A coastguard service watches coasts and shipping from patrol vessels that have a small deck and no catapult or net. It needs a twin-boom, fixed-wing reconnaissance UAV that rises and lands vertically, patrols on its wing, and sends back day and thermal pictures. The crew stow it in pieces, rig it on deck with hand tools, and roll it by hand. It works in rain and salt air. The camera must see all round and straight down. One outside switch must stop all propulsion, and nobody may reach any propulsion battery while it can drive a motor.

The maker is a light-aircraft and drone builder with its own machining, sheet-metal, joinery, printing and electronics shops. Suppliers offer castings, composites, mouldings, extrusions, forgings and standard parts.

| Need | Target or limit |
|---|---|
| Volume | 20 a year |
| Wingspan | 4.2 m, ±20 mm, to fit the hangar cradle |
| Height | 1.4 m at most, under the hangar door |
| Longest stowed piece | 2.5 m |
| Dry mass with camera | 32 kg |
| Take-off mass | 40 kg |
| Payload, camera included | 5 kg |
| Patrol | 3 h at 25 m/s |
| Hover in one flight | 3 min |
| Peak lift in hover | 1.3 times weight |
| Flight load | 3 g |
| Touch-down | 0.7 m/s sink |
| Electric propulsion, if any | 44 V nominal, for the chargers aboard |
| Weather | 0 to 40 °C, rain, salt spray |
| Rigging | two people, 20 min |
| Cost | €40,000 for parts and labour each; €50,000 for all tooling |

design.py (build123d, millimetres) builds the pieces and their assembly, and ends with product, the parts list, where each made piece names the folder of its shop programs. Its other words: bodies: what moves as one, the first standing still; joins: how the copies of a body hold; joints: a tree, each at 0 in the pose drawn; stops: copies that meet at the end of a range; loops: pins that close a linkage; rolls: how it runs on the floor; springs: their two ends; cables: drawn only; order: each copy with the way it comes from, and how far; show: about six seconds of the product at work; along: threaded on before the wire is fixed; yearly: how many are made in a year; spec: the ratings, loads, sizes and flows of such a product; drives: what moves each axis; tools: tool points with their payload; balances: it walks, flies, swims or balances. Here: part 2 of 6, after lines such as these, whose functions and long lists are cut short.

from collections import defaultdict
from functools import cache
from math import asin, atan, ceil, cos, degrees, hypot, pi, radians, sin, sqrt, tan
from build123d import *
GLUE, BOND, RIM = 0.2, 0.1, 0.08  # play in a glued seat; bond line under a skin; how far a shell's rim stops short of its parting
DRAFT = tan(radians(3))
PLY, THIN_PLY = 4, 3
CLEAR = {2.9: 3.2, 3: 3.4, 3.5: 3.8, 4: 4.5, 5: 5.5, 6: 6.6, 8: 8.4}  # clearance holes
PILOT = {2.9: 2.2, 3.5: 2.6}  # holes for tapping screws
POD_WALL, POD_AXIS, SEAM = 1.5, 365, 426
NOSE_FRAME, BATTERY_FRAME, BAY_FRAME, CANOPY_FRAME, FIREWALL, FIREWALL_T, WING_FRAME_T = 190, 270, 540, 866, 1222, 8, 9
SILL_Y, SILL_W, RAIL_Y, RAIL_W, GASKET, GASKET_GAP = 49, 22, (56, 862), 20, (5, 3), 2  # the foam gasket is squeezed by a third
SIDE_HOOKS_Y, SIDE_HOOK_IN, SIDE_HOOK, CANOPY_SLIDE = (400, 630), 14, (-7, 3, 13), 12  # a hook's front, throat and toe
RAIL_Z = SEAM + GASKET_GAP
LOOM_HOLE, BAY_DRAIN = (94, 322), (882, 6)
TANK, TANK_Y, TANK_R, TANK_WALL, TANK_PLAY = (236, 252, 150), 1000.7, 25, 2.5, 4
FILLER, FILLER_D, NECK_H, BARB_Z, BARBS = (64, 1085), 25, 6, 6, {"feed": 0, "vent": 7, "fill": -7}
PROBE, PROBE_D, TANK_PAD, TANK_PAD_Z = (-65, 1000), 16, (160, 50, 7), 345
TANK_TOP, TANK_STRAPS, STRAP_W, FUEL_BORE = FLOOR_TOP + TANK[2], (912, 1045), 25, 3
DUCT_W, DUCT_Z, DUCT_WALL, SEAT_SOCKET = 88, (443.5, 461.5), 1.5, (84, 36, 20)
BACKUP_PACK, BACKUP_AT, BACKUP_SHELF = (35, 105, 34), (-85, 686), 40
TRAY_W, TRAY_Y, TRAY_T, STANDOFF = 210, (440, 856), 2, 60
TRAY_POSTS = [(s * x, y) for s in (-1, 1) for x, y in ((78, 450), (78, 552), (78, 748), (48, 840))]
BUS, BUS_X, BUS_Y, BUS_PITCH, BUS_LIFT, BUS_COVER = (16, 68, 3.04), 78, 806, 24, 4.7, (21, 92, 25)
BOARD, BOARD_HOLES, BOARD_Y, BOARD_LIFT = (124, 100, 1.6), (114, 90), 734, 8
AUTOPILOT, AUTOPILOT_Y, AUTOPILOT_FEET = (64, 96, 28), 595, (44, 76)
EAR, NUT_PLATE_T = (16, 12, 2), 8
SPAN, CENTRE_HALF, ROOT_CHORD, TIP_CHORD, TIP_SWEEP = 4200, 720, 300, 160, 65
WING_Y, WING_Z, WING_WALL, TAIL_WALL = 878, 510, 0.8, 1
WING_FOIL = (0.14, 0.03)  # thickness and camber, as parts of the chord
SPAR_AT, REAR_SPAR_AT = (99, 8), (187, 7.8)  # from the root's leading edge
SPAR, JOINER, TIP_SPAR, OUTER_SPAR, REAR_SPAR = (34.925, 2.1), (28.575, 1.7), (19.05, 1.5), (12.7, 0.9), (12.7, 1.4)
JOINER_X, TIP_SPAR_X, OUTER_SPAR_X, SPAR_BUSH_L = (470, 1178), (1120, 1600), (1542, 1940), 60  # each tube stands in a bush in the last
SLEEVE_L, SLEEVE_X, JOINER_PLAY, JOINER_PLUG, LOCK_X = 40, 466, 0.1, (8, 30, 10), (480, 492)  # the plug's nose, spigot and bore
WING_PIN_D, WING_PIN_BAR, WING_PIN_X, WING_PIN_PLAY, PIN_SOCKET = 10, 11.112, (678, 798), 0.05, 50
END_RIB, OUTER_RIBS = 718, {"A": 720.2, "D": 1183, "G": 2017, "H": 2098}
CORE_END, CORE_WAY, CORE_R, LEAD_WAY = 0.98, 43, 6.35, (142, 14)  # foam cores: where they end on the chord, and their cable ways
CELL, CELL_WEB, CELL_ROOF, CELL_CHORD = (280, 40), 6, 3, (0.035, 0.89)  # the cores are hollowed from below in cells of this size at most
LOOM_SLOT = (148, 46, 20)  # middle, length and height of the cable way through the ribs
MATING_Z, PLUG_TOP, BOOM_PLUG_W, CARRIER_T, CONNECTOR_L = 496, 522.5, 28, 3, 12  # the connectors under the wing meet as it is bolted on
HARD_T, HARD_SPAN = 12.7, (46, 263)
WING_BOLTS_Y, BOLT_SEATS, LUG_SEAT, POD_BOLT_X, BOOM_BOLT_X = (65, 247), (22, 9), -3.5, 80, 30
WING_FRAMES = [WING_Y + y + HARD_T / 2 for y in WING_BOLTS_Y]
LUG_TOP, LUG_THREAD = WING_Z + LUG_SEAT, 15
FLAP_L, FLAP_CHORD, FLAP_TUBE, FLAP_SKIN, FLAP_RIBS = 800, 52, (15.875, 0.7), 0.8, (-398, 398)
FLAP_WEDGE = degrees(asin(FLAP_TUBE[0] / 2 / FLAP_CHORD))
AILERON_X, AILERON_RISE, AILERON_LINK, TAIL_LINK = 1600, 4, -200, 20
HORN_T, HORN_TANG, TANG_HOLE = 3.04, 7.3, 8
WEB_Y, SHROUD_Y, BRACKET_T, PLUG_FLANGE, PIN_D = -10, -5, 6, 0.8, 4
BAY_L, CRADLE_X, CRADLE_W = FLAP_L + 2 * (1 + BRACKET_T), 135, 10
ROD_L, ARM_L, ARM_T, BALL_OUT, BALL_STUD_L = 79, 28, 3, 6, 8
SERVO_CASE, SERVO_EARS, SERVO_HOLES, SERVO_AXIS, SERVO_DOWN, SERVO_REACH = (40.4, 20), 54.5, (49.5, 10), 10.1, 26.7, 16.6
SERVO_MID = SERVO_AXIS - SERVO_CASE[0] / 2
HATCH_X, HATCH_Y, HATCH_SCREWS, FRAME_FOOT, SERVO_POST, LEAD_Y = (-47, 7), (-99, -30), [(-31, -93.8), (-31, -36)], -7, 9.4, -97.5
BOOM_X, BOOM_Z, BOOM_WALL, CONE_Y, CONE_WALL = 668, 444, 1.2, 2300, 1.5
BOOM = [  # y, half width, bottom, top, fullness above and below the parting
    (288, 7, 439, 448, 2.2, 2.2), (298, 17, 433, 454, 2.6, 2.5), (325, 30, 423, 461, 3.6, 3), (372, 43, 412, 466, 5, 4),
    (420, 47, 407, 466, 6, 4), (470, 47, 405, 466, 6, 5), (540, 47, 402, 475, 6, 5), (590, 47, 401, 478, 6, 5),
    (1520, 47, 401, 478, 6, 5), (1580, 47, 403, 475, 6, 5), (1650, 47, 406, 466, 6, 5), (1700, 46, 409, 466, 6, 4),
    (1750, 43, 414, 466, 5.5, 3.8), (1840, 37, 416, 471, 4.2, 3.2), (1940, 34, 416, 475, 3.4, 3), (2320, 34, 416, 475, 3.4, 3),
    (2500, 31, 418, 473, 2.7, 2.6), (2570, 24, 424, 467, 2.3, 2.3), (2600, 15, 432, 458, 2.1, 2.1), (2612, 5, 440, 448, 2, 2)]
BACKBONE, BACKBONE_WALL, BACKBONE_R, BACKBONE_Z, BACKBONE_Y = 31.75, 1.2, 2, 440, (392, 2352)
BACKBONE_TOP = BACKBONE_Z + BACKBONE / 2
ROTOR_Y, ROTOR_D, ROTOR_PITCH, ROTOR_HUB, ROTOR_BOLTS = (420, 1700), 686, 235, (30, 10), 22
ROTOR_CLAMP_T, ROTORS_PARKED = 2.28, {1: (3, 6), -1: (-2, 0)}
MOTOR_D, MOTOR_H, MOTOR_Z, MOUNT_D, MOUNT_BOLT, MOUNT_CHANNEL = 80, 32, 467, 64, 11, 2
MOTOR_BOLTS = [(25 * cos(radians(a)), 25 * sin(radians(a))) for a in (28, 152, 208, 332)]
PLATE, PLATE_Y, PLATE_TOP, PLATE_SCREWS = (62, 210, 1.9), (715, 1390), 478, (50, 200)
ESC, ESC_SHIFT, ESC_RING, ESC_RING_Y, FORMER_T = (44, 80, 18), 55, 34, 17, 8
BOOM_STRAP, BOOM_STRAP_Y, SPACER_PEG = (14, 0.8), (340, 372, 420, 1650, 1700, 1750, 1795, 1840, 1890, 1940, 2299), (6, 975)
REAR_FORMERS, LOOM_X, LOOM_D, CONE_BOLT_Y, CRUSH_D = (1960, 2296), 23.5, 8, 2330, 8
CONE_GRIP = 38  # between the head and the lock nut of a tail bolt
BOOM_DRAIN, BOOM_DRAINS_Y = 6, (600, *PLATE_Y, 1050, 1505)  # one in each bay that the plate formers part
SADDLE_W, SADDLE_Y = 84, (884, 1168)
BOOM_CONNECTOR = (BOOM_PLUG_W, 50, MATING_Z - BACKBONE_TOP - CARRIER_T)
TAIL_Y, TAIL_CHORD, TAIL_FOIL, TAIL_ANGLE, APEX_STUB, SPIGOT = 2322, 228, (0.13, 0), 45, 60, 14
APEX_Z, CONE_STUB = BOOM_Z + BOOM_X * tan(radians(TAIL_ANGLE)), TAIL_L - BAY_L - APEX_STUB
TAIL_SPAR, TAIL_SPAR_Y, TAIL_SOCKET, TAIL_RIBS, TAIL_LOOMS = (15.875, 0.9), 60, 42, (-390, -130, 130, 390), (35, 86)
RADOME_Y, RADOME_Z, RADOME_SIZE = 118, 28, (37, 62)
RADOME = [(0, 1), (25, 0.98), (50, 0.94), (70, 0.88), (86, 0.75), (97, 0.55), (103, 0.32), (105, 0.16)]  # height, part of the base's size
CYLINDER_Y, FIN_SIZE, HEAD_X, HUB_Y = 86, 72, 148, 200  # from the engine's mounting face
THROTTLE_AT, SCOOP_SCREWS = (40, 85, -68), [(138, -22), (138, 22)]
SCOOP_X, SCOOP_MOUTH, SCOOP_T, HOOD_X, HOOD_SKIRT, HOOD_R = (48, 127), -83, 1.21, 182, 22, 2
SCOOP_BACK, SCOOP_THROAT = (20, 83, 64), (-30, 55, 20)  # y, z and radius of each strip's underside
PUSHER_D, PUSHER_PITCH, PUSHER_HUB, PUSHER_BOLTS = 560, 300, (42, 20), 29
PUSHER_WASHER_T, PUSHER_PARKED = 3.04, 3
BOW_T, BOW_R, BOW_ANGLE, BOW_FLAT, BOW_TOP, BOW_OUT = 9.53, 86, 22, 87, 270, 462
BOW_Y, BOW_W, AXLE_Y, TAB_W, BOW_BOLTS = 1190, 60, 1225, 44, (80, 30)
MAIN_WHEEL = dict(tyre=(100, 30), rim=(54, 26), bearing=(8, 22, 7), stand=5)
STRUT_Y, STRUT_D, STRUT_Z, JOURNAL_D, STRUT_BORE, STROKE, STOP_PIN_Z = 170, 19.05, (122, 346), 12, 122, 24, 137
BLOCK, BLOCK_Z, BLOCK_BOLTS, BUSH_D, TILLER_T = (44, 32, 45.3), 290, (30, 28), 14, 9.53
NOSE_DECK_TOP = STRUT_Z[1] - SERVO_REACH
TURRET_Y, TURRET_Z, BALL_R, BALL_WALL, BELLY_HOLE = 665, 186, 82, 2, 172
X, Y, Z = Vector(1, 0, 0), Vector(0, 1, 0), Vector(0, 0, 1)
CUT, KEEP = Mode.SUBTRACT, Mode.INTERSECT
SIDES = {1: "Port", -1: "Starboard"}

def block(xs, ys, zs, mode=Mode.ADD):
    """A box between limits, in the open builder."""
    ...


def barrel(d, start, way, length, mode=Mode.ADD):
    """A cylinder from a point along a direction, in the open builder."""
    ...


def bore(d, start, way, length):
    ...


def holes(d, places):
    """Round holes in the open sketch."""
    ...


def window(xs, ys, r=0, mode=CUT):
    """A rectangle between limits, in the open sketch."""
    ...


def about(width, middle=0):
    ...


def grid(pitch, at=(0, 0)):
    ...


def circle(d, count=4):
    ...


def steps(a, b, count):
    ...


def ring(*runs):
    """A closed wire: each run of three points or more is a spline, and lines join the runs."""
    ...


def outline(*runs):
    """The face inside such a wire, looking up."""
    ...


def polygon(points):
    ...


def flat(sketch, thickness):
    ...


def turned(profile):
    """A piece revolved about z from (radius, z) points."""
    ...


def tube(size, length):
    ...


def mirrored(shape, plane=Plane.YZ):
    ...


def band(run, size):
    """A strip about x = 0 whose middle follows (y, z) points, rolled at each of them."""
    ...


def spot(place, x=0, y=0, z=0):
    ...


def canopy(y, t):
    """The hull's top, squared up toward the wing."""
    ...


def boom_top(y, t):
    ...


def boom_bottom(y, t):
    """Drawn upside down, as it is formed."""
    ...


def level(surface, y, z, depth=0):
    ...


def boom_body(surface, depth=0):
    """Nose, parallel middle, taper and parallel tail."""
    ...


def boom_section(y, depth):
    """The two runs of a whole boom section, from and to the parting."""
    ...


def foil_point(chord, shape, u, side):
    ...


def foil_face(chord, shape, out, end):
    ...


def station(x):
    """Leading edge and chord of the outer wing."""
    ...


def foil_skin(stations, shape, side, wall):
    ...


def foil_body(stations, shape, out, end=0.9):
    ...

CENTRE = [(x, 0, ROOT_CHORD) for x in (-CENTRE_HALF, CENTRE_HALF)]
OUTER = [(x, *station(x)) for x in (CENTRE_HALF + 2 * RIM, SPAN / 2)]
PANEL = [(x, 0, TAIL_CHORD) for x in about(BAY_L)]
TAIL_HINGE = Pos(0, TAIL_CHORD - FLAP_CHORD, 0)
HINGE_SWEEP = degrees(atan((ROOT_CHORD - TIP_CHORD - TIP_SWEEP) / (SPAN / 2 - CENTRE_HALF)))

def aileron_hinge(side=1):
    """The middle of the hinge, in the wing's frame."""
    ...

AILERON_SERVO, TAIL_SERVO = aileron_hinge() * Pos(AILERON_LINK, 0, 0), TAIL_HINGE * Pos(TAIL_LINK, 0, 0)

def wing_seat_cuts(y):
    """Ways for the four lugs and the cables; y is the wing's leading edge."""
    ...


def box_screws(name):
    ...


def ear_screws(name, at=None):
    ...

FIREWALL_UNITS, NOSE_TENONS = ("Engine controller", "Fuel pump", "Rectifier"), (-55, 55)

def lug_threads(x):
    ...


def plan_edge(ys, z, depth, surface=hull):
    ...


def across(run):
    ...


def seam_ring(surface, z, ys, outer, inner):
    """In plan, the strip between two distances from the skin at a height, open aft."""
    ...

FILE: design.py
def make_canopy_gasket():
    """Drawn unsqueezed."""
    with BuildSketch() as gasket:
        add(seam_ring(canopy, RAIL_Z + THIN_PLY, RAIL_Y, 1.5, 1.5 + GASKET[0]))
    return flat(gasket, GASKET[1])


def make_canopy_hook():
    """Drawn in y and z; drops through the sill, and its ramp draws the canopy down as that slides aft."""
    (front, throat, toe), top, catch = SIDE_HOOK, RAIL_Z + THIN_PLY, SEAM - PLY - BOND
    with BuildSketch() as hook:
        add(polygon([(front, top), (front, catch - 7), (toe, catch - 7), (toe, catch - 1.5), (toe - 6, catch), (throat, catch), (throat, RAIL_Z), (toe, RAIL_Z), (toe, top)]))
        window((front - 3, toe + 3), (top, top + 4), mode=Mode.ADD)
    return flat(hook, THIN_PLY)


def servo_holes(x=0, y=0):
    """The ear holes of a servo whose output is at x, y and whose case runs toward +y."""
    return grid(SERVO_HOLES[::-1], (x, y - SERVO_MID))


def make_nose_deck():
    with BuildSketch() as plate:
        add(outline(*across(plan_edge(steps(62, NOSE_FRAME, 8), NOSE_DECK_TOP - PLY, POD_WALL + BOND))))
        window(about(BLOCK[0] + 2), (NOSE_FRAME - BLOCK[1] - 2, NOSE_FRAME + 1))
        window(about(SERVO_CASE[1] + 0.5), about(SERVO_CASE[0] + 0.5, STRUT_Y - ROD_L - SERVO_MID))
        holes(16, [(s * (LOOM_HOLE[0] + 8), NOSE_FRAME) for s in SIDES])
        for x in NOSE_TENONS:
            window(about(30, x), (NOSE_FRAME - 1, NOSE_FRAME + PLY), mode=Mode.ADD)
        holes(CLEAR[3.5], servo_holes(0, STRUT_Y - ROD_L))
        holes(CLEAR[2.9], ear_screws("Airspeed sensor"))
    return flat(plate, PLY)


def make_nose_nut_plate():
    """Bonded under the nose deck, so that the servo and the sensor come out from above."""
    (front, back), sensor = about(SERVO_HOLES[0], STRUT_Y - ROD_L - SERVO_MID), ear_screws("Airspeed sensor")
    with BuildSketch() as plate:
        window((-20, 10), about(8.4, front), mode=Mode.ADD)
        window((sensor[0][0], 10), about(8.4, back), mode=Mode.ADD)
        window((-20, -14), (front, back), mode=Mode.ADD)
        window(about(8, sensor[0][0]), (sensor[0][1] - 4, sensor[1][1] + 4), mode=Mode.ADD)
        holes(PILOT[3.5], servo_holes(0, STRUT_Y - ROD_L))
        holes(PILOT[2.9], sensor)
    return flat(plate, NUT_PLATE_T)


TRAY_BOXES = ("Command radio", "Video radio", "Payload computer", "Servo regulator", "Satellite receiver", "Lift fuse", "Lift contactor")
BUS_STUDS = [(s * BUS_X, BUS_Y + k * BUS_PITCH) for s in SIDES for k in (-1, 0, 1)]
COVER_SCREWS = grid((2 * BUS_X, BUS_COVER[1] - 10), (0, BUS_Y))


def make_avionics_tray():
    with BuildSketch() as tray:
        window(about(TRAY_W), TRAY_Y, 10, Mode.ADD)
        holes(CLEAR[4], TRAY_POSTS + grid(AUTOPILOT_FEET, (0, AUTOPILOT_Y)))
        holes(CLEAR[3], grid(BOARD_HOLES, (0, BOARD_Y)) + [p for name in TRAY_BOXES for p in box_screws(name)])
        holes(CLEAR[5], BUS_STUDS)
        holes(CLEAR[2.9], COVER_SCREWS)
        window(about(70), about(34, TURRET_Y), 6)  # for cables, and a key to the turret's screws
        window(about(3, BACKUP_AT[0] + BACKUP_SHELF / 2 + 1.5), about(STRAP_W + 3, BACKUP_AT[1]), 1)
    return flat(tray, TRAY_T)


def make_bus_bar():
    with BuildSketch() as bar:
        RectangleRounded(*BUS[:2], 3)
        holes(CLEAR[5], [(0, k * BUS_PITCH) for k in (-1, 0, 1)])
    return flat(bar, BUS[2])


def make_bus_cover():
    """Hides a bar and its studs; the lugs' insulated barrels stand in its notches, toward +x."""
    (w, length, h), wall = BUS_COVER, 1.5
    with BuildPart() as cover:
        block(about(w), about(length - 20), (0, h))
        block(about(10), about(length), (0, 10))
        block(about(w - 2 * wall), about(length - 20 - 2 * wall), (0, h - wall), CUT)
        for k in (-1, 0, 1):
            block((5.5, w), about(12, k * BUS_PITCH), (0, h), CUT)
        for y in about(length - 10):
            bore(PILOT[2.9], (0, y, 0), Z, 10)
    return cover.part


def make_power_board():
    with BuildSketch() as board:
        Rectangle(*BOARD[:2])
        holes(3.2, grid(BOARD_HOLES))
    return flat(board, BOARD[2])


def tank_body(wall=0):
    with BuildPart() as body:
        Box(*(v - 2 * wall for v in TANK))
        fillet(body.edges(), TANK_R - wall)
        with Locations((FILLER[0], FILLER[1] - TANK_Y, TANK[2] / 2 - wall)):  # the stopper's neck
            r = FILLER_D / 2 - GLUE + TANK_WALL - wall
            Cone(r, r - NECK_H * DRAFT, NECK_H, align=(Align.CENTER, Align.CENTER, Align.MIN))
    return body.part


def make_fuel_tank():
    """8.0 litres."""
    with BuildPart() as tank:
        add(tank_body())
        add(tank_body(TANK_WALL), mode=CUT)
        for (x, y), d in ((FILLER, FILLER_D), (PROBE, PROBE_D)):
            bore(d, (x, y - TANK_Y, TANK[2] / 2 + NECK_H), -Z, NECK_H + 10)
    return tank.part


def make_tank_pad():
    """One at each end stops the tank on a frame, and takes up its moulding tolerance; drawn unsqueezed."""
    with BuildSketch() as pad:
        RectangleRounded(*TANK_PAD[:2], 8)
    return flat(pad, TANK_PAD[2])


SEAT_Y = WING_Y + LOOM_SLOT[0]


def make_cable_duct():
    """Takes the harness from the bulkhead over the tank to the wing's socket, shut off from the fuel bay."""
    (w, length, h), t, (low, high) = SEAT_SOCKET, DUCT_WALL, DUCT_Z
    back, seat = SEAT_Y + length / 2 + 2, MATING_Z - h
    with BuildPart() as duct:
        block(about(DUCT_W), (CANOPY_FRAME, back), DUCT_Z)
        block(about(DUCT_W), about(length + 4, SEAT_Y), (low, seat + 12))
        block(about(DUCT_W - 2 * t), (CANOPY_FRAME, SEAT_Y), (low + t, high - t), CUT)
        block(about(w - 2), about(length - 2, SEAT_Y), (low + t, seat), CUT)
        block(about(w + GLUE), about(length + GLUE, SEAT_Y), (seat, MATING_Z), CUT)
        block(about(28), (SEAT_Y, back), about(5, (low + high) / 2), CUT)  # the engine's leads are potted here
    return duct.part


# ---------------------------------------------------------------- wing
def centre_upper_cuts():
    with BuildSketch() as cuts:
        with Locations(*[(s * x, y) for s in SIDES for x in HARD_RIBS for y in WING_BOLTS_Y]):
            Circle(5.75)
    return cuts.sketch


def centre_lower_cuts():
    with BuildSketch() as cuts:
        add(wing_seat_cuts(0))
        with Locations(*[(s * x, y) for s in SIDES for x in HARD_RIBS[1:] for y in WING_BOLTS_Y]):
            Circle(9.5)
        with Locations(*[(s * x, SPAR_AT[0]) for s in SIDES for x in LOCK_X]):
            Circle(4.25)
        for s in SIDES:
            window(about(44, s * BOOM_X), about(LOOM_SLOT[1] + 4, LOOM_SLOT[0]), 8, Mode.ADD)
    return cuts.sketch


HARD_RIBS = (POD_BOLT_X, *about(2 * BOOM_BOLT_X, BOOM_X))


def hatch_cut(place, end=HATCH_Y[1]):
    """A servo hatch in plan; the tail's is open toward the hinge."""
    with BuildSketch() as cut:
        add(polygon([tuple(spot(place, x, y, -16))[:2] for x, y in ((HATCH_X[i], (HATCH_Y[0], end)[k]) for i, k in ((0, 0), (1, 0), (1, 1), (0, 1)))]))
        fillet(cut.vertices(), 4)
    return cut.sketch


def outer_cuts(side):
    with BuildSketch() as cuts:
        with Locations(Pos(*tuple(aileron_hinge().position)[:2]) * Rot(Z=-HINGE_SWEEP)):
            with Locations((0, SHROUD_Y + 35)):
                RectangleRounded(BAY_L + 4, 70, 2)
        if side < 0:
            add(hatch_cut(AILERON_SERVO))
    return cuts.sketch


def cut_skin(stations, shape, side, cuts):
    with BuildPart() as skin:
        add(foil_skin(stations, shape, side, WING_WALL))
        extrude(cuts, side * 40, dir=Z, mode=CUT)
    return skin.part


def make_centre_upper_skin():
    return cut_skin(CENTRE, WING_FOIL, 1, centre_upper_cuts())


def make_centre_lower_skin():
    return cut_skin(CENTRE, WING_FOIL, -1, centre_lower_cuts())


@cache
def make_port_upper_skin():
    return cut_skin(OUTER, WING_FOIL, 1, outer_cuts(1))


@cache
def make_port_lower_skin():
    return cut_skin(OUTER, WING_FOIL, -1, outer_cuts(-1))


def make_starboard_upper_skin():
    return mirrored(make_port_upper_skin())


def make_starboard_lower_skin():
    return mirrored(make_port_lower_skin())


def lock_holes(d, places, reach=SPAR[0]):
    """From below, into a tube that lies along z."""
    for z in places:
        bore(d, (0, 0, z), -Y, reach)


def make_centre_spar():
    with BuildPart() as spar:
        add(tube(SPAR, 2 * CENTRE_HALF))
        lock_holes(CLEAR[4], [CENTRE_HALF + s * x for s in SIDES for x in LOCK_X])
    return spar.part


def make_outer_spar_sleeve():
    """Two sleeves, bonded into the spar on a mandrel, are the joiner's bearings."""
    r, out = (JOINER[0] + JOINER_PLAY) / 2, SPAR[0] / 2 - SPAR[1] - 0.06
    return turned([(r, 0), (out, 0), (out, SLEEVE_L), (r + 0.5, SLEEVE_L), (r, SLEEVE_L - 1.5)])


def make_inner_spar_sleeve():
    with BuildPart() as sleeve:
        add(make_outer_spar_sleeve())
        lock_holes(CLEAR[4], [x - SLEEVE_X for x in LOCK_X])
    return sleeve.part


def make_wing_joiner():
    with BuildPart() as joiner:
        add(tube(JOINER, JOINER_X[1] - JOINER_X[0]))
        lock_holes(CLEAR[4], [x - JOINER_X[0] for x in LOCK_X])
    return joiner.part


PLUG_SEAT = JOINER[0] / 2 - JOINER[1] - 0.08


def joiner_plug_blank():
    (nose, spigot, hole), r = JOINER_PLUG, JOINER[0] / 2
    return turned([(hole / 2, -nose), (r - 3, -nose), (r, -2), (r, 0), (PLUG_SEAT, 0), (PLUG_SEAT, spigot - 0.5), (PLUG_SEAT - 0.5, spigot), (hole / 2, spigot)])


def make_joiner_plug():
    """Leads the joiner in; the two lock screws draw it down on its sleeve."""
    with BuildPart() as plug:
        add(joiner_plug_blank())
        lock_holes(4, [x - JOINER_X[0] for x in LOCK_X])
    return plug.part


def make_rear_spar():
    with BuildPart() as spar:
        add(tube(REAR_SPAR, 2 * CENTRE_HALF))
        for z in (0, 2 * CENTRE_HALF - PIN_SOCKET):
            bore(WING_PIN_D, (0, 0, z), Z, PIN_SOCKET)
    return spar.part


def make_tip_spar():
    return tube(TIP_SPAR, TIP_SPAR_X[1] - TIP_SPAR_X[0])


def make_outer_spar():
    return tube(OUTER_SPAR, OUTER_SPAR_X[1] - OUTER_SPAR_X[0])


def make_wing_pin():
    r, fit, step, length = WING_PIN_BAR / 2, (WING_PIN_D - WING_PIN_PLAY) / 2, CENTRE_HALF + 1 - WING_PIN_X[0], WING_PIN_X[1] - WING_PIN_X[0]
    return turned([(0, 0), (fit - 1.5, 0), (fit, 4), (fit, step), (r, step), (r, length), (0, length)])


def splice(outer, hole):
    """The bush between two spar tubes."""
    r, out, lip = hole / 2, outer[0] / 2 - outer[1] - 0.1, outer[0] / 2
    return turned([(r, 0), (out - 0.5, 0), (out, 0.5), (out, SPAR_BUSH_L - 2), (lip, SPAR_BUSH_L - 2), (lip, SPAR_BUSH_L), (r, SPAR_BUSH_L)])


def make_spar_bush():
    return splice(JOINER, TIP_SPAR[0] + 0.15)


def make_tip_bush():
    return splice(TIP_SPAR, OUTER_SPAR[0] + 0.2)


def centre_rib_holes():
    holes(SPAR[0] + GLUE, [SPAR_AT])
    holes(REAR_SPAR[0] + GLUE, [REAR_SPAR_AT])
    loom_slot()


def loom_slot():
    window(about(LOOM_SLOT[1], LOOM_SLOT[0]), about(LOOM_SLOT[2], SPAR_AT[1]), 5)


def make_centre_rib():
    with BuildSketch() as rib:
        add(foil_face(ROOT_CHORD, WING_FOIL, -BOND, 0.95))
        centre_rib_holes()
        window((24, 70), about(18, 5.5), 8)
    return flat(rib, PLY)


def hard_rib_face():
    with BuildSketch() as rib:
        add(foil_face(ROOT_CHORD, WING_FOIL, -BOND, 0.95))
        window(HARD_SPAN, about(80), mode=KEEP)
        for y, seat, way in zip(WING_BOLTS_Y, BOLT_SEATS, (-1, 1)):
            ys = (y - way * 10.5, y + way * 40)
            window(ys, (seat, 60), 3.5)
            window(ys, (-40, LUG_SEAT), 3.5)
        centre_rib_holes()
        window((200, 228), about(9, 5.5), 4)
    return rib


def make_hard_rib():
    with BuildPart() as rib:
        extrude(hard_rib_face().sketch, HARD_T, dir=Z)
        for y in WING_BOLTS_Y:
            bore(CLEAR[6], (y, -20, HARD_T / 2), Y, 60)
    return rib.part


def web_front(x):
    """Where the aileron web's front face crosses the rib at x."""
    return aileron_hinge().position.Y - (x - AILERON_X) * tan(radians(HINGE_SWEEP)) + WEB_Y - THIN_PLY


def outer_rib(letter):
    nose, chord = station(OUTER_RIBS[letter] + PLY / 2)
    with BuildSketch() as rib:
        add(foil_face(chord, WING_FOIL, -BOND, 0.95).translate((nose, 0)))
        if letter == "A":
            holes(JOINER[0] + GLUE, [SPAR_AT])
            holes(WING_PIN_BAR + GLUE, [REAR_SPAR_AT])
            loom_slot()
        if letter == "D":
            holes(TIP_SPAR[0] + GLUE, [SPAR_AT])
            holes(LEAD_WAY[1], [(LEAD_WAY[0], SPAR_AT[1])])
    return flat(rib, PLY)


def make_outer_rib_a():
    return outer_rib("A")


def make_outer_rib_d():
    return outer_rib("D")


def make_outer_rib_g():
    return outer_rib("G")


def make_outer_rib_h():
    return outer_rib("H")


def make_aileron_web():
    to_hinge = aileron_hinge().inverse()
    edges = []
    for side in (1, -1):
        for x in (OUTER_RIBS["D"] + PLY, OUTER_RIBS["G"] - PLY)[::side]:
            nose, chord = station(x)
            p = foil_point(chord, WING_FOIL, (web_front(x) + THIN_PLY - nose) / chord, side)
            edges.append(((1 if x > AILERON_X else -1) * (BAY_L / 2 + 6), spot(to_hinge, x, nose + p.X, p.Y).Z - BOND * (side > 0)))
    with BuildSketch() as web:
        add(polygon(edges))
    return flat(web, THIN_PLY)


# Routed foam cores carry the skins, back their seams and space the ribs. They are lowered over the spars
def core_plan(kind):
    """Span, round-roofed seats as (diameter, axis, x of their blind end), and pockets as (plan, height of the roof)."""
    def slot(start, end):
        with BuildSketch(mode=Mode.PRIVATE) as way:
            SlotCenterPoint((Vector(start) + end) / 2, end, LEAD_WAY[1])
        return way.sketch.face()

    def pocket(xs, ys, place=Pos()):
        with BuildSketch(mode=Mode.PRIVATE) as way:
            window(xs, ys, CORE_R, Mode.ADD)
        return place * way.sketch.face()

    def split(start, end, most):
        """Even parts with a web before, between and after them."""
        ends = steps(start + CELL_WEB / 2, end - CELL_WEB / 2, ceil((end - start - CELL_WEB) / (most + CELL_WEB)))
        return [(a + CELL_WEB / 2, b - CELL_WEB / 2) for a, b in zip(ends, ends[1:])]

    def cells(xs, front=None, back=None):
        """Between two limits on the chord, or from one to the core's edge."""
        found = []
        for bay in split(*xs, CELL[0] if kind in ("Middle", "Centre") else CELL[0] / 2):
            stations = core_stations(bay)
            x, nose, chord = stations[1]
            for band in split(front or nose + CELL_CHORD[0] * chord - CELL_WEB, back or min(nose + CELL_CHORD[1] * chord + CELL_WEB, core_back(kind, x)), CELL[1]):
                skin = min(foil_point(chord, WING_FOIL, (y - nose) / chord, 1).Y for y in band for _, nose, chord in stations)
                found += [(pocket(bay, band), round(skin - CELL_ROOF, 1))] * (band[1] - band[0] > 2 * CORE_R + 1)
        return found
    roof, clear = SPAR_AT[1] + LOOM_SLOT[2] / 2, HARD_T / 2 + BOND
    if kind in ("Middle", "Centre"):
        span = about(2 * (POD_BOLT_X - clear)) if kind == "Middle" else (HARD_RIBS[0] + clear, HARD_RIBS[1] - clear)
        return span, [(SPAR[0], SPAR_AT, None), (REAR_SPAR[0], REAR_SPAR_AT, None)], [
            (pocket((span[0] - 20, span[1] + 20), about(CORE_WAY, LOOM_SLOT[0])), roof),
            *cells(span, back=SPAR_AT[0] - SPAR[0] / 2), *cells(span, front=REAR_SPAR_AT[0] + REAR_SPAR[0] / 2)]
    start, end = (OUTER_RIBS[k] for k in {"Inner": "AD", "Outer": "DG"}[kind])
    span, lead, roof_of_lead = (start + PLY + BOND, end - BOND), (start - 20, LEAD_WAY[0]), SPAR_AT[1] + LEAD_WAY[1] / 2
    behind_lead = LEAD_WAY[0] + LEAD_WAY[1] / 2
    if kind == "Inner":
        past_pin = WING_PIN_X[1] + CORE_R
        return span, [(JOINER[0], SPAR_AT, None), (WING_PIN_BAR, REAR_SPAR_AT, WING_PIN_X[1])], [
            (pocket((start - 20, start + CONNECTOR_L + CORE_R), about(LOOM_SLOT[1] + 1, LOOM_SLOT[0])), roof + 0.5), (slot(lead, (end + 20, LEAD_WAY[0])), roof_of_lead),
            *cells(span, back=SPAR_AT[0] - JOINER[0] / 2), *cells((past_pin, span[1]), front=behind_lead), *cells((span[0], past_pin + CELL_WEB), front=REAR_SPAR_AT[0] + CORE_R)]
    servo_bay, bay = Pos(*tuple(AILERON_SERVO.position)[:2]) * Rot(Z=-HINGE_SWEEP), (HATCH_X[0] - 12, HATCH_X[1] + 6)
    return span, [(TIP_SPAR[0], SPAR_AT, TIP_SPAR_X[1] + 2), (OUTER_SPAR[0], SPAR_AT, OUTER_SPAR_X[1])], [
        (slot(lead, tuple(spot(servo_bay, -50, LEAD_Y + 3))[:2]), roof_of_lead - 3), (pocket(bay, (HATCH_Y[0] - 3, 20), servo_bay), 40),
        *cells(span, back=SPAR_AT[0] - TIP_SPAR[0] / 2), *cells((span[0], spot(servo_bay, bay[0], HATCH_Y[0]).X), front=behind_lead),
        *cells((spot(servo_bay, bay[1]).X, span[1]), front=SPAR_AT[0] + TIP_SPAR[0] / 2)]


def core_stations(span):
    return [(x, *station(max(x, CENTRE_HALF))) for x in span]


def core_back(kind, x):
    """Where a core ends aft: near the trailing edge, or ahead of the aileron's web."""
    nose, chord = station(max(x, CENTRE_HALF))
    return web_front(x) - 0.8 if kind == "Outer" else nose + CORE_END * chord


@cache
def core(kind):
    span, seats, pockets = core_plan(kind)
    with BuildPart() as foam:
        add(foil_body(core_stations(span), WING_FOIL, -BOND, 0.99))
        ends = [(x, core_back(kind, x)) for x in (span[0] - 1, span[1] + 1)]
        extrude(polygon([*ends, *[(x, 2 * ROOT_CHORD) for x, _ in ends[::-1]]]), 40, both=True, mode=CUT)
        for d, (y, z), end in seats:
            end, r = end or span[1] + 1, (d + GLUE) / 2
            with BuildSketch(Plane.YZ.offset(end)) as half:
                with BuildLine():
                    Polyline((y, z + r), (y, -40), (y + r, -40), (y + r, z))
                    RadiusArc((y + r, z), (y, z + r), -r)
                make_face()
            with BuildPart(mode=CUT):
                extrude([half.sketch.face(), half.sketch.face().mirror(Plane.XZ.offset(-y))], end - span[0] + 1, dir=-X)
                revolve(half.sketch, Axis((end, y, 0), -Z), 180)
        for plan, roof in pockets:
            extrude(plan.translate(Z * roof), roof + 40, dir=-Z, mode=CUT)
    return foam.part


def make_middle_core():
    return core("Middle")


def make_centre_core():
    return core("Centre")


def make_port_inner_core():
    return core("Inner")


def make_starboard_inner_core():
    return mirrored(core("Inner"))


def make_port_outer_core():
    return core("Outer")


def make_starboard_outer_core():
    return mirrored(core("Outer"))


def carrier(ribs_apart, plug_w):
    """Holds a connector between two hard ribs; its shoulders space them and its tongues clock them."""
    length, low, inside = ribs_apart - HARD_T - GLUE, SPAR_AT[1] - LOOM_SLOT[2] / 2 + BOND, SEAT_SOCKET[1] + GLUE
    with BuildPart() as piece:
        block(about(length), about(CORE_WAY - 1, LOOM_SLOT[0]), (low, low + LOOM_SLOT[2] - 1))
        block(about(length + 10), about(LOOM_SLOT[1] - 10, LOOM_SLOT[0]), (low, low + CARRIER_T))
        block(about(length), about(inside, LOOM_SLOT[0]), (low + CARRIER_T, 40), CUT)
        block(about(plug_w + GLUE), about(inside, LOOM_SLOT[0]), (low, 40), CUT)
    return piece.part


def make_seat_carrier():
    return carrier(2 * POD_BOLT_X, SEAT_SOCKET[0])


def make_boom_carrier():
    return carrier(2 * BOOM_BOLT_X, BOOM_PLUG_W)


# ---------------------------------------------------------------- control surfaces and their servos
def torque_tube(link):
    with BuildPart() as piece:
        add(tube(FLAP_TUBE, FLAP_L))
        bore(TANG_HOLE, (-FLAP_TUBE[0], 0, FLAP_L / 2 + link - HORN_T / 2), X, 2 * FLAP_TUBE[0])
    return piece.part


def make_flap_tube():
    return torque_tube(AILERON_LINK)


def make_ruddervator_tube():
    return torque_tube(TAIL_LINK)


def flap_skin(horn=None):
    with BuildSketch() as skin:
        window(about(FLAP_L), (0, FLAP_CHORD * cos(radians(FLAP_WEDGE)) - 0.5), mode=Mode.ADD)
        if horn is not None:
            window(about(HORN_T + 0.6, horn - HORN_T / 2), (-1, 19))
    return flat(skin, FLAP_SKIN)


def make_flap_upper_skin():
    return flap_skin()


def make_aileron_lower_skin():
    return flap_skin(AILERON_LINK)


def make_ruddervator_lower_skin():
    return flap_skin(TAIL_LINK)


def wedge(start, end, out=0):
    """The taper of a control surface between two distances from its hinge."""
    half = lambda y: (FLAP_CHORD - y) * tan(radians(FLAP_WEDGE)) + out
    return [(start, -half(start)), (end, -half(end)), (end, half(end)), (start, half(start))]


def flap_section(end):
    with BuildSketch() as section:
        add(polygon(wedge(4, end, -0.05)))
        holes(FLAP_TUBE[0] + 0.1, [(0, 0)])
    return section


def make_flap_rib():
    return flat(flap_section(42), THIN_PLY)


def flap_bays(link):
    """Between the horn and each end rib."""
    return (FLAP_RIBS[0] + THIN_PLY / 2 + BOND, link - HORN_T - BOND), (link + BOND, FLAP_RIBS[1] - THIN_PLY / 2 - BOND)


FLAP_CORES = {f"{kind} {size} core": bay for kind, link in (("Aileron", AILERON_LINK), ("Ruddervator", TAIL_LINK))
              for size, bay in zip(("short", "long"), sorted(flap_bays(link), key=lambda bay: bay[1] - bay[0]))}


def make_flap_core(name):
    """Bonded to the tube and to both skins from edge to edge, which closes the section."""
    return flat(flap_section(FLAP_CHORD - 5), FLAP_CORES[name][1] - FLAP_CORES[name][0])


def make_flap_horn():
    with BuildSketch() as horn:
        add(polygon(wedge(4, 42, -0.05)))
        add(polygon([(4, 0), (4, -9), (-4, -ARM_L), (4, -ARM_L), (18, -6), (18, 0)]))
        with Locations((0, -ARM_L)):
            Circle(4.5)
        holes(FLAP_TUBE[0] + 0.1, [(0, 0)])
        window((-7, 10), about(HORN_TANG), mode=Mode.ADD)  # keys it to both walls of the tube
        holes(3.1, [(0, -ARM_L)])
    return flat(horn, HORN_T)


def make_hinge_plug():
    r, out, lip = PIN_D / 2 + 0.05, FLAP_TUBE[0] / 2 - FLAP_TUBE[1] - 0.06, FLAP_TUBE[0] / 2 - 0.2
    return turned([(r, -12), (out - 0.5, -12), (out, -11.5), (out, 0), (lip, 0), (lip, PLUG_FLANGE), (r, PLUG_FLANGE)])


def make_hinge_bracket():
    corners = wedge(0, FLAP_CHORD, 0.4)
    with BuildSketch() as bracket:
        add(polygon([(WEB_Y, -7), (SHROUD_Y + 2, -7), *corners, (SHROUD_Y + 2, 7), (WEB_Y, 7)]))
        holes(PIN_D + 0.1, [(0, 0)])
    return flat(bracket, BRACKET_T)


def make_hinge_cradle():
    """Props the surface's tube between its two pins."""
    with BuildSketch() as cradle:
        window((WEB_Y, SHROUD_Y + 0.5), about(14.4), mode=Mode.ADD)
        holes(FLAP_TUBE[0] + 0.6, [(0, 0)])
    return flat(cradle, CRADLE_W)


def bay_body(out, wing):
    """The wing or tail panel round a servo, in the frame of its linkage."""
    if wing:
        return AILERON_SERVO.inverse() * foil_body([(x, *station(x)) for x in about(200, AILERON_X + AILERON_LINK)], WING_FOIL, out)
    return TAIL_SERVO.inverse() * foil_body([(x, 0, TAIL_CHORD) for x in about(200)], TAIL_FOIL, out)


SERVO_GAP = about(SERVO_CASE[0] + 1.2, -ROD_L - SERVO_MID)


@cache
def servo_frame(wing):
    back, front = -SERVO_REACH - SERVO_DOWN, -SERVO_REACH - SERVO_POST - 0.5
    with BuildPart() as frame:
        block((back - 4, front), (HATCH_Y[0] + 1, WEB_Y - THIN_PLY - 0.1), (FRAME_FOOT, 20))
        add(bay_body(-BOND, wing), mode=KEEP)
        block((back - 0.7, 0), SERVO_GAP, about(50), CUT)
        block((back - 1, front - 3), (HATCH_Y[1] - 1, WEB_Y - THIN_PLY - 3), about(50), CUT)
        block((back - 5, back + 7), (HATCH_Y[0], SERVO_GAP[0]), (FRAME_FOOT, 3), CUT)  # way for the lead
        for x, y in HATCH_SCREWS:
            bore(PILOT[2.9], (x, y, FRAME_FOOT), Z, 10)
    return frame.part


@cache
def servo_cover(wing):
    """Carries the servo between two posts, so that both come out by two screws."""
    with BuildPart() as cover:
        with BuildSketch():
            window((HATCH_X[0] + 0.8, HATCH_X[1] - 0.8), (HATCH_Y[0] + 0.8, HATCH_Y[1] - 0.8 if wing else SHROUD_Y), 4, Mode.ADD)
        extrude(amount=-30)
        add(bay_body(-0.3 if wing else 0, wing), mode=CUT)
        for (x, y), edge, way in zip(HATCH_SCREWS, SERVO_GAP, (-1, 1)):
            block((x - 5, -SERVO_REACH), (edge, y + way * 4.4), (-30, FRAME_FOOT))
            block((-SERVO_REACH - SERVO_POST, -SERVO_REACH), (edge, edge + way * 8.4), (FRAME_FOOT, 9))
        add(bay_body(WING_WALL if wing else TAIL_WALL, wing), mode=KEEP)
        for z, y in servo_holes(0, -ROD_L):
            bore(PILOT[3.5], (-SERVO_REACH, y, z), -X, 8.4)
        block((-ARM_T - 1, 1), about(31, -ROD_L), (0, -40), CUT)
        for x, y in HATCH_SCREWS:
            bore(CLEAR[2.9], (x, y, FRAME_FOOT), -Z, 20)
            bore(6.2, (x, y, FRAME_FOOT - 2), -Z, 20)
    return cover.part


def make_port_aileron_servo_frame():
    return servo_frame(True)


def make_starboard_aileron_servo_frame():
    return mirrored(servo_frame(True))


def make_port_aileron_servo_cover():
    return servo_cover(True)


def make_starboard_aileron_servo_cover():
    return mirrored(servo_cover(True))


def make_port_tail_servo_frame():
    return mirrored(servo_frame(False))


def make_starboard_tail_servo_frame():
    return servo_frame(False)


def make_port_tail_servo_cover():
    return mirrored(servo_cover(False))


def make_starboard_tail_servo_cover():
    return servo_cover(False)


# ---------------------------------------------------------------- booms
def boom_upper_cuts():
    with BuildSketch() as cuts:
        with Locations(*[(0, y) for y in ROTOR_Y]):
            Circle(MOUNT_D / 2 + 1)
        for y in PLATE_Y:
            window(about(PLATE[0] + 1), about(PLATE[1] + 1, y), 4.5, Mode.ADD)
        window(about(2 * BOOM_BOLT_X + HARD_T + 2), (WING_Y + WING_BOLTS_Y[0] - 11, WING_Y + WING_BOLTS_Y[1] + 11), 4, Mode.ADD)
    return cuts.sketch


def boom_lower_cuts():
    """Ways for a key to the motor screws, and drains along the belly."""
    with BuildSketch() as cuts:
        with Locations(*[(x, at + y) for at in ROTOR_Y for x, y in MOTOR_BOLTS]):
            Circle(4.25)
        with Locations(*[(0, y) for y in BOOM_DRAINS_Y]):
            Circle(BOOM_DRAIN / 2)
    return cuts.sketch


def boom_skin(surface, cuts):
    with BuildPart() as skin:
        add(boom_body(surface))
        add(boom_body(surface, BOOM_WALL), mode=CUT)
        block(about(200), (0, CONE_Y - 2 * RIM), (RIM, 100), KEEP)
        extrude(cuts, 60, dir=Z, mode=CUT)
    return skin.part


def make_boom_upper_skin():
    return boom_skin(boom_top, boom_upper_cuts())


def make_boom_lower_skin():
    return boom_skin(boom_bottom, boom_lower_cuts())


MOUNT_BOLTS_Y = [y + s * MOUNT_BOLT for y in ROTOR_Y for s in (-1, 1)]


def make_backbone():
    with BuildPart() as backbone:
        with BuildSketch():
            RectangleRounded(BACKBONE, BACKBONE, BACKBONE_R)
            RectangleRounded(BACKBONE - 2 * BACKBONE_WALL, BACKBONE - 2 * BACKBONE_WALL, BACKBONE_R - BACKBONE_WALL, mode=CUT)
        extrude(amount=BACKBONE_Y[1] - BACKBONE_Y[0])
        for y in (*MOUNT_BOLTS_Y, CONE_BOLT_Y):
            bore(CLEAR[4], (0, 0, y - BACKBONE_Y[0]), -Y, BACKBONE)
            bore(CRUSH_D, (0, 0, y - BACKBONE_Y[0]), Y, BACKBONE)
        bore(SPACER_PEG[0], (0, 0, SPACER_PEG[1] - BACKBONE_Y[0]), -Y, BACKBONE)
    return backbone.part


def make_crush_sleeve():
    """Keeps a through bolt from squashing the backbone."""
    return sleeve(CRUSH_D - 0.1, CLEAR[4], BACKBONE - BACKBONE_WALL)

def backbone_way():
    window(about(BACKBONE + GLUE), about(BACKBONE + GLUE, BACKBONE_Z), 1)
    holes(LOOM_D, [(s * LOOM_X, BACKBONE_Z) for s in SIDES])


def boom_strap_x(y):
    """How far from the boom's axis a strap's outer face lies."""
    return min(level(half, y, BOOM_STRAP[0] / 2, BOOM_WALL + GLUE).X for half in (boom_top, boom_bottom))


def boom_strap_run():
    parallel = boom_strap_x(BOOM_STRAP_Y[2])
    return [(y, BOOM_STRAP[1] / 2 - min(boom_strap_x(y), parallel)) for y in BOOM_STRAP_Y]


def make_boom_strap():
    """Laps the seam of a boom's skins."""
    return band(boom_strap_run(), BOOM_STRAP)


def former_face(y, strap_y):
    with BuildSketch(mode=Mode.PRIVATE) as face:
        add(outline(*[[(p.X, BOOM_Z + p.Z) for p in run] for run in boom_section(y, BOOM_WALL + BOND)]))
        for s in SIDES:
            window((s * (boom_strap_x(strap_y) - BOOM_STRAP[1] - BOND), s * 60), about(BOOM_STRAP[0] + GLUE, BOOM_Z))
    return face.sketch


def make_plate_former():
    seat = PLATE_TOP - PLATE[2]
    with BuildSketch() as section:
        add(former_face(PLATE_Y[0], BOOM_STRAP_Y[2]))
        window(about(200), (seat, 500))
        window(about(38), (BACKBONE_TOP + 3, 500), 3)
        backbone_way()
        window(about(56), (BACKBONE_Z - 32, BACKBONE_Z - 21), 5)
    with BuildPart() as former:
        extrude(section.sketch, FORMER_T, dir=Z)
        for x in about(PLATE_SCREWS[0]):
            bore(PILOT[2.9], (x, seat, FORMER_T / 2), -Y, 10)
    return former.part


def make_rear_former():
    with BuildSketch() as former:
        add(former_face(REAR_FORMERS[0], REAR_FORMERS[0]))
        backbone_way()
    return flat(former, THIN_PLY)


def make_boom_hard_point():
    with BuildSketch() as section:
        window(about(2 * BOOM_BOLT_X + HARD_T), (BACKBONE_Z - 24, LUG_TOP), mode=Mode.ADD)
        fillet(section.vertices().group_by(Axis.Y)[0], 10)
        window(about(2 * BOOM_BOLT_X - HARD_T), (BACKBONE_TOP + 8, 520), 5)
        window(about(BACKBONE + GLUE), about(BACKBONE + GLUE, BACKBONE_Z), 1)
    with BuildPart() as piece:
        extrude(section.sketch, HARD_T, dir=Z)
        for s in SIDES:
            bore(LOOM_D, (s * LOOM_X, BACKBONE_Z, 0), Z, HARD_T)
        lug_threads(BOOM_BOLT_X)
    return piece.part


def make_hard_point_spacer():
    """Pegged to the backbone, it sets both hard points and seats the boom's connector; z = 0 is the backbone's top."""
    with BuildPart() as spacer:
        block(about(BOOM_PLUG_W), (WING_FRAMES[0] + BOND, WING_FRAMES[1] - HARD_T - BOND), (0, CARRIER_T))
        barrel(SPACER_PEG[0] - GLUE, (0, SPACER_PEG[1], 0), -Z, 4)
        for y in about(BOOM_CONNECTOR[1] + GLUE + 3, SEAT_Y):
            block(about(BOOM_PLUG_W), about(3, y), (0, CARRIER_T + 3))
    return spacer.part


def make_boom_saddle():
    with BuildPart() as saddle:
        with BuildSketch(Plane.XY.offset(BOOM_Z + 15)):
            window(about(SADDLE_W), SADDLE_Y, 24, Mode.ADD)
            window(about(SADDLE_W - 4), (SADDLE_Y[0] + 2, SADDLE_Y[1] - 2), 22)
        extrude(amount=WING_Z - BOOM_Z - 15)
        extrude(Face(ring(*[[p + Z * BOOM_Z for p in run] for run in boom_section(SADDLE_Y[0] - 5, -BOND)])), 300, dir=Y, mode=CUT)
        add(Pos(0, WING_Y, WING_Z) * foil_body(CENTRE, WING_FOIL, WING_WALL + 2 * GLUE, 1), mode=CUT)
    return saddle.part


def mount_face():
    with BuildSketch() as face:
        Circle(MOUNT_D / 2)
        window(about(12), (20, 45), 4)  # for the motor's leads
    return face


def make_motor_mount():
    """z = 0 is the motor's seat."""
    deep = MOTOR_Z - BACKBONE_TOP
    with BuildPart() as mount:
        extrude(mount_face().sketch, -deep - MOUNT_CHANNEL, dir=Z)
        block(about(BACKBONE + GLUE), about(MOUNT_D), (-deep - MOUNT_CHANNEL, -deep), CUT)
        with Locations(*MOTOR_BOLTS):
            Hole(CLEAR[4] / 2)
        with Locations((0, -MOUNT_BOLT), (0, MOUNT_BOLT)):
            CounterBoreHole(CLEAR[4] / 2, 4, 4.5)
    return mount.part


def esc_screws(shift=0):
    """A ring of six and one in its middle, under the controller's power stage."""
    return [(x, shift + ESC_RING_Y + y) for x, y in [(0, 0), *circle(ESC_RING, 6)]]


def make_controller_plate():
    with BuildSketch() as plate:
        RectangleRounded(*PLATE[:2], 4)
        holes(CLEAR[2.9], grid(PLATE_SCREWS))
        holes(CLEAR[3], esc_screws(ESC_SHIFT))
    return flat(plate, PLATE[2])


def clamp_plate(hub, bolts, d, thickness):
    with BuildSketch() as plate:
        Circle(hub[0] / 2)
        holes(10.2, [(0, 0)])
        holes(CLEAR[d], circle(bolts))
    return flat(plate, thickness)


def make_rotor_clamp():
    return clamp_plate(ROTOR_HUB, ROTOR_BOLTS, 3, ROTOR_CLAMP_T)


def make_pusher_washer():
    return clamp_plate(PUSHER_HUB, PUSHER_BOLTS, 5, PUSHER_WASHER_T)


# ---------------------------------------------------------------- tail
def tail_skin(side, cuts=None):
    with BuildPart() as skin:
        add(foil_skin(PANEL, TAIL_FOIL, side, TAIL_WALL))
        block(about(2 * BAY_L), (TAIL_HINGE.position.Y + SHROUD_Y, 2 * TAIL_CHORD), about(60), CUT)
        if cuts:
            extrude(cuts, side * 40, dir=Z, mode=CUT)
    return skin.part


def make_tail_outer_skin():
    return tail_skin(1)


def make_tail_inner_skin():
    return tail_skin(-1, hatch_cut(TAIL_SERVO, 0))


def make_tail_spar():
    return tube(TAIL_SPAR, BAY_L + 2 * TAIL_SOCKET)


TAIL_WEB = TAIL_CHORD - FLAP_CHORD + WEB_Y - THIN_PLY


def tail_rib_face(spar=True):
    with BuildSketch() as rib:
        add(foil_face(TAIL_CHORD, TAIL_FOIL, -BOND, (TAIL_WEB - 0.05) / TAIL_CHORD))
        if spar:
            holes(TAIL_SPAR[0] + GLUE, [(TAIL_SPAR_Y, 0)])
            holes(12, [(TAIL_LOOMS[0], 0)])
        window((TAIL_LOOMS[1] + (-10 if spar else 12), TAIL_WEB - 20), about(13), 6)
    return rib


def make_tail_rib():
    return flat(tail_rib_face(), THIN_PLY)


def make_tail_nose_core():
    """Backs the seam of the leading edge between two ribs."""
    with BuildSketch() as section:
        add(foil_face(TAIL_CHORD, TAIL_FOIL, -BOND, 0.115))
    return flat(section, TAIL_RIBS[1] - TAIL_RIBS[0] - THIN_PLY - GLUE)


def make_tail_web():
    with BuildSketch() as web:
        Rectangle(BAY_L, 2 * (foil_point(TAIL_CHORD, TAIL_FOIL, (TAIL_WEB + THIN_PLY) / TAIL_CHORD, 1).Y - BOND))
    return flat(web, THIN_PLY)


def stub_plane(side, up):
    """x along the chord and z along a panel's span, from the boom (up = 1) or the apex (up = -1)."""
    a = radians(TAIL_ANGLE)
    return Plane((0, 0, 0), x_dir=Y, z_dir=Vector(-side * cos(a), 0, sin(a)) * up)


def stub(plane, start, end):
    """A length of the panel's full section."""
    return Solid.extrude(plane.offset(start) * foil_face(TAIL_CHORD, TAIL_FOIL, TAIL_WALL, 1), plane.z_dir * (end - start))


def stub_hollow(plane, start, end):
    top = [foil_point(TAIL_CHORD, TAIL_FOIL, u, 1) - Y * (CONE_WALL - TAIL_WALL) for u in (0.015, 0.05, 0.11, 0.2, 0.32, 0.46, 0.62, 0.86)]
    return Solid.extrude(plane.offset(start) * polygon(top + [Vector(p.X, -p.Y) for p in top[::-1]]), plane.z_dir * (end - start))


def stub_socket(plane, end):
    """The spigot inside the panel's skins, and the socket of its spar."""
    at = plane.from_local_coords
    extrude(plane.offset(end - 1) * tail_rib_face(False).sketch, SPIGOT + 1, dir=plane.z_dir)
    barrel(TAIL_SPAR[0] + 5, at((TAIL_SPAR_Y, 0, end - TAIL_SOCKET - 3)), plane.z_dir, TAIL_SOCKET + 2)
    bore(TAIL_SPAR[0] + GLUE, at((TAIL_SPAR_Y, 0, end - TAIL_SOCKET - 1)), plane.z_dir, TAIL_SOCKET + SPIGOT + 2)
    for y in TAIL_LOOMS:
        bore(11, at((y, 0, end - 5)), plane.z_dir, SPIGOT + 6)


@cache
def make_port_tail_cone():
    """Origin: on the boom's axis, under the panel's leading edge."""
    def body(depth):
        start, tip = CONE_Y + 2 * depth, BOOM[-1][0] - 2 * depth
        ys = [tip + (start - tip) * s ** 1.6 for s in steps(1, 0, 14)]
        return Pos(0, -TAIL_Y, 0) * Solid.make_loft([ring(*boom_section(y, depth)) for y in ys])
    plane, end, front, low = stub_plane(1, 1), CONE_STUB - BOND, CONE_Y - TAIL_Y, BACKBONE_Z - BOOM_Z
    deep, bolt = BACKBONE_Y[1] - TAIL_Y + 0.3, CONE_BOLT_Y - TAIL_Y
    with BuildPart() as cone:
        add(body(0))
        add(stub(plane, 4, end))
        add(body(CONE_WALL), mode=CUT)
        add(stub_hollow(plane, 8, end - 3), mode=CUT)
        block(about(BACKBONE + 5), (front + 1, deep + 2), about(BACKBONE + 5, low))
        barrel(15, (0, bolt, low - 23), Z, 57.5)
        block(about(BACKBONE + 0.4), (front, deep), about(BACKBONE + 0.4, low), CUT)
        bore(CLEAR[4], (0, bolt, -40), Z, 80)
        bore(8.5, (0, bolt, low + CONE_GRIP / 2), Z, 20)
        bore(11.5, (0, bolt, low - CONE_GRIP / 2), -Z, 20)
        bore(LOOM_D, (-LOOM_X, front, low), Y, 5)
        stub_socket(plane, end)
        bore(6, (0, 230, -15), -Z, 20)  # drain
    return cone.part


def make_starboard_tail_cone():
    return mirrored(make_port_tail_cone())


def make_apex_fairing():
    def collar(wall, top):
        section = Pos(0, RADOME_Y, top) * Face(Wire.make_ellipse(*(v - wall for v in RADOME_SIZE)))
        return Solid.extrude(section, -Z * (top + RADOME_SIZE[0] + 1)).split(Plane((0, 0, wall), z_dir=(1, 0, 1)))
    end = APEX_STUB - BOND
    plane = stub_plane(1, -1)
    with BuildPart() as half:
        add(stub(plane, -25, end))
        add(collar(0, RADOME_Z))
        add(stub_hollow(plane, -30, end - 3), mode=CUT)
        add(collar(2, RADOME_Z - 2.5), mode=CUT)
        with BuildSketch(Plane.XY.offset(RADOME_Z)):
            with Locations((0, RADOME_Y)):
                Ellipse(*(v - CONE_WALL - GLUE for v in RADOME_SIZE))
                Ellipse(*(v - 3 * CONE_WALL for v in RADOME_SIZE), mode=CUT)
        extrude(amount=5)
        stub_socket(plane, end)
        block((-100, 0), (-20, 300), about(300), CUT)
    with BuildPart() as apex:
        add(half.part)
        add(half.part.mirror(Plane.YZ))
        bore(16, (0, RADOME_Y, 0), Z, 40)
    return apex.part


def make_radome():
    def dome(wall):
        rows = [(z - wall * (1 - f) * 1.2, f) for z, f in RADOME]
        return Solid.make_loft([Pos(0, 0, z) * Wire.make_ellipse(*(v * f - wall for v in RADOME_SIZE)) for z, f in rows])
    with BuildPart() as radome:
        add(dome(0))
        add(dome(CONE_WALL - 0.2), mode=CUT)
    return radome.part


# ---------------------------------------------------------------- engine cooling
# Origin: on the crankshaft's centre plane, level with the top of the fins and in the middle of the cylinder
def hood_openings():
    with BuildSketch() as openings:
        window((SCOOP_X[0] + 4, SCOOP_X[1] - 4), about(38), 4, Mode.ADD)
        with Locations(*SCOOP_SCREWS):
            Circle(CLEAR[4] / 2)
    return openings.sketch


def make_cylinder_hood():
    with BuildPart() as hood:
        with BuildSketch(Plane.YZ.offset(SCOOP_X[0])):
            for wall, mode in ((SCOOP_T, Mode.ADD), (0, CUT)):
                window(about(FIN_SIZE + 2 * (HOOD_R + wall)), (-2 * HOOD_SKIRT, wall), HOOD_R + wall, mode)
            window(about(2 * FIN_SIZE), (-3 * HOOD_SKIRT, -HOOD_SKIRT))
        extrude(amount=HOOD_X - SCOOP_X[0])
        extrude(hood_openings(), SCOOP_T, dir=Z, mode=CUT)
    return hood.part


def scoop_corner(strip, out=0):
    """What lies under and ahead of a strip, from the mouth and the hood's top."""
    y, z, r = strip
    with BuildSketch() as corner:
        window((SCOOP_MOUTH, y + out), (SCOOP_T, z + out), mode=Mode.ADD)
        fillet(corner.vertices().sort_by_distance((y, z))[0], r + out)
    return corner.sketch


def make_scoop_side():
    with BuildSketch() as side:
        add(scoop_corner(SCOOP_BACK, SCOOP_T))
        add(scoop_corner(SCOOP_THROAT), mode=CUT)
    return flat(side, SCOOP_T)


SCOOP_W = SCOOP_X[1] - SCOOP_X[0] - 2 * SCOOP_T


def scoop_strip(strip):
    with BuildPart() as piece:
        with BuildSketch(Plane.YZ):
            add(scoop_corner(strip, SCOOP_T))
            add(scoop_corner(strip), mode=CUT)
        extrude(amount=SCOOP_W / 2, both=True)
    return piece.part


def make_scoop_back():
    return scoop_strip(SCOOP_BACK)


def make_scoop_throat():
    return scoop_strip(SCOOP_THROAT)


# ---------------------------------------------------------------- undercarriage
BOW_LEG = (BOW_OUT - BOW_T - BOW_R - BOW_FLAT) / cos(radians(BOW_ANGLE))
BOW_TAB = BOW_TOP - BOW_T - BOW_R - BOW_LEG * sin(radians(BOW_ANGLE)) - MAIN_WHEEL["tyre"][0] / 2
BOW_SWEEP = AXLE_Y - BOW_Y
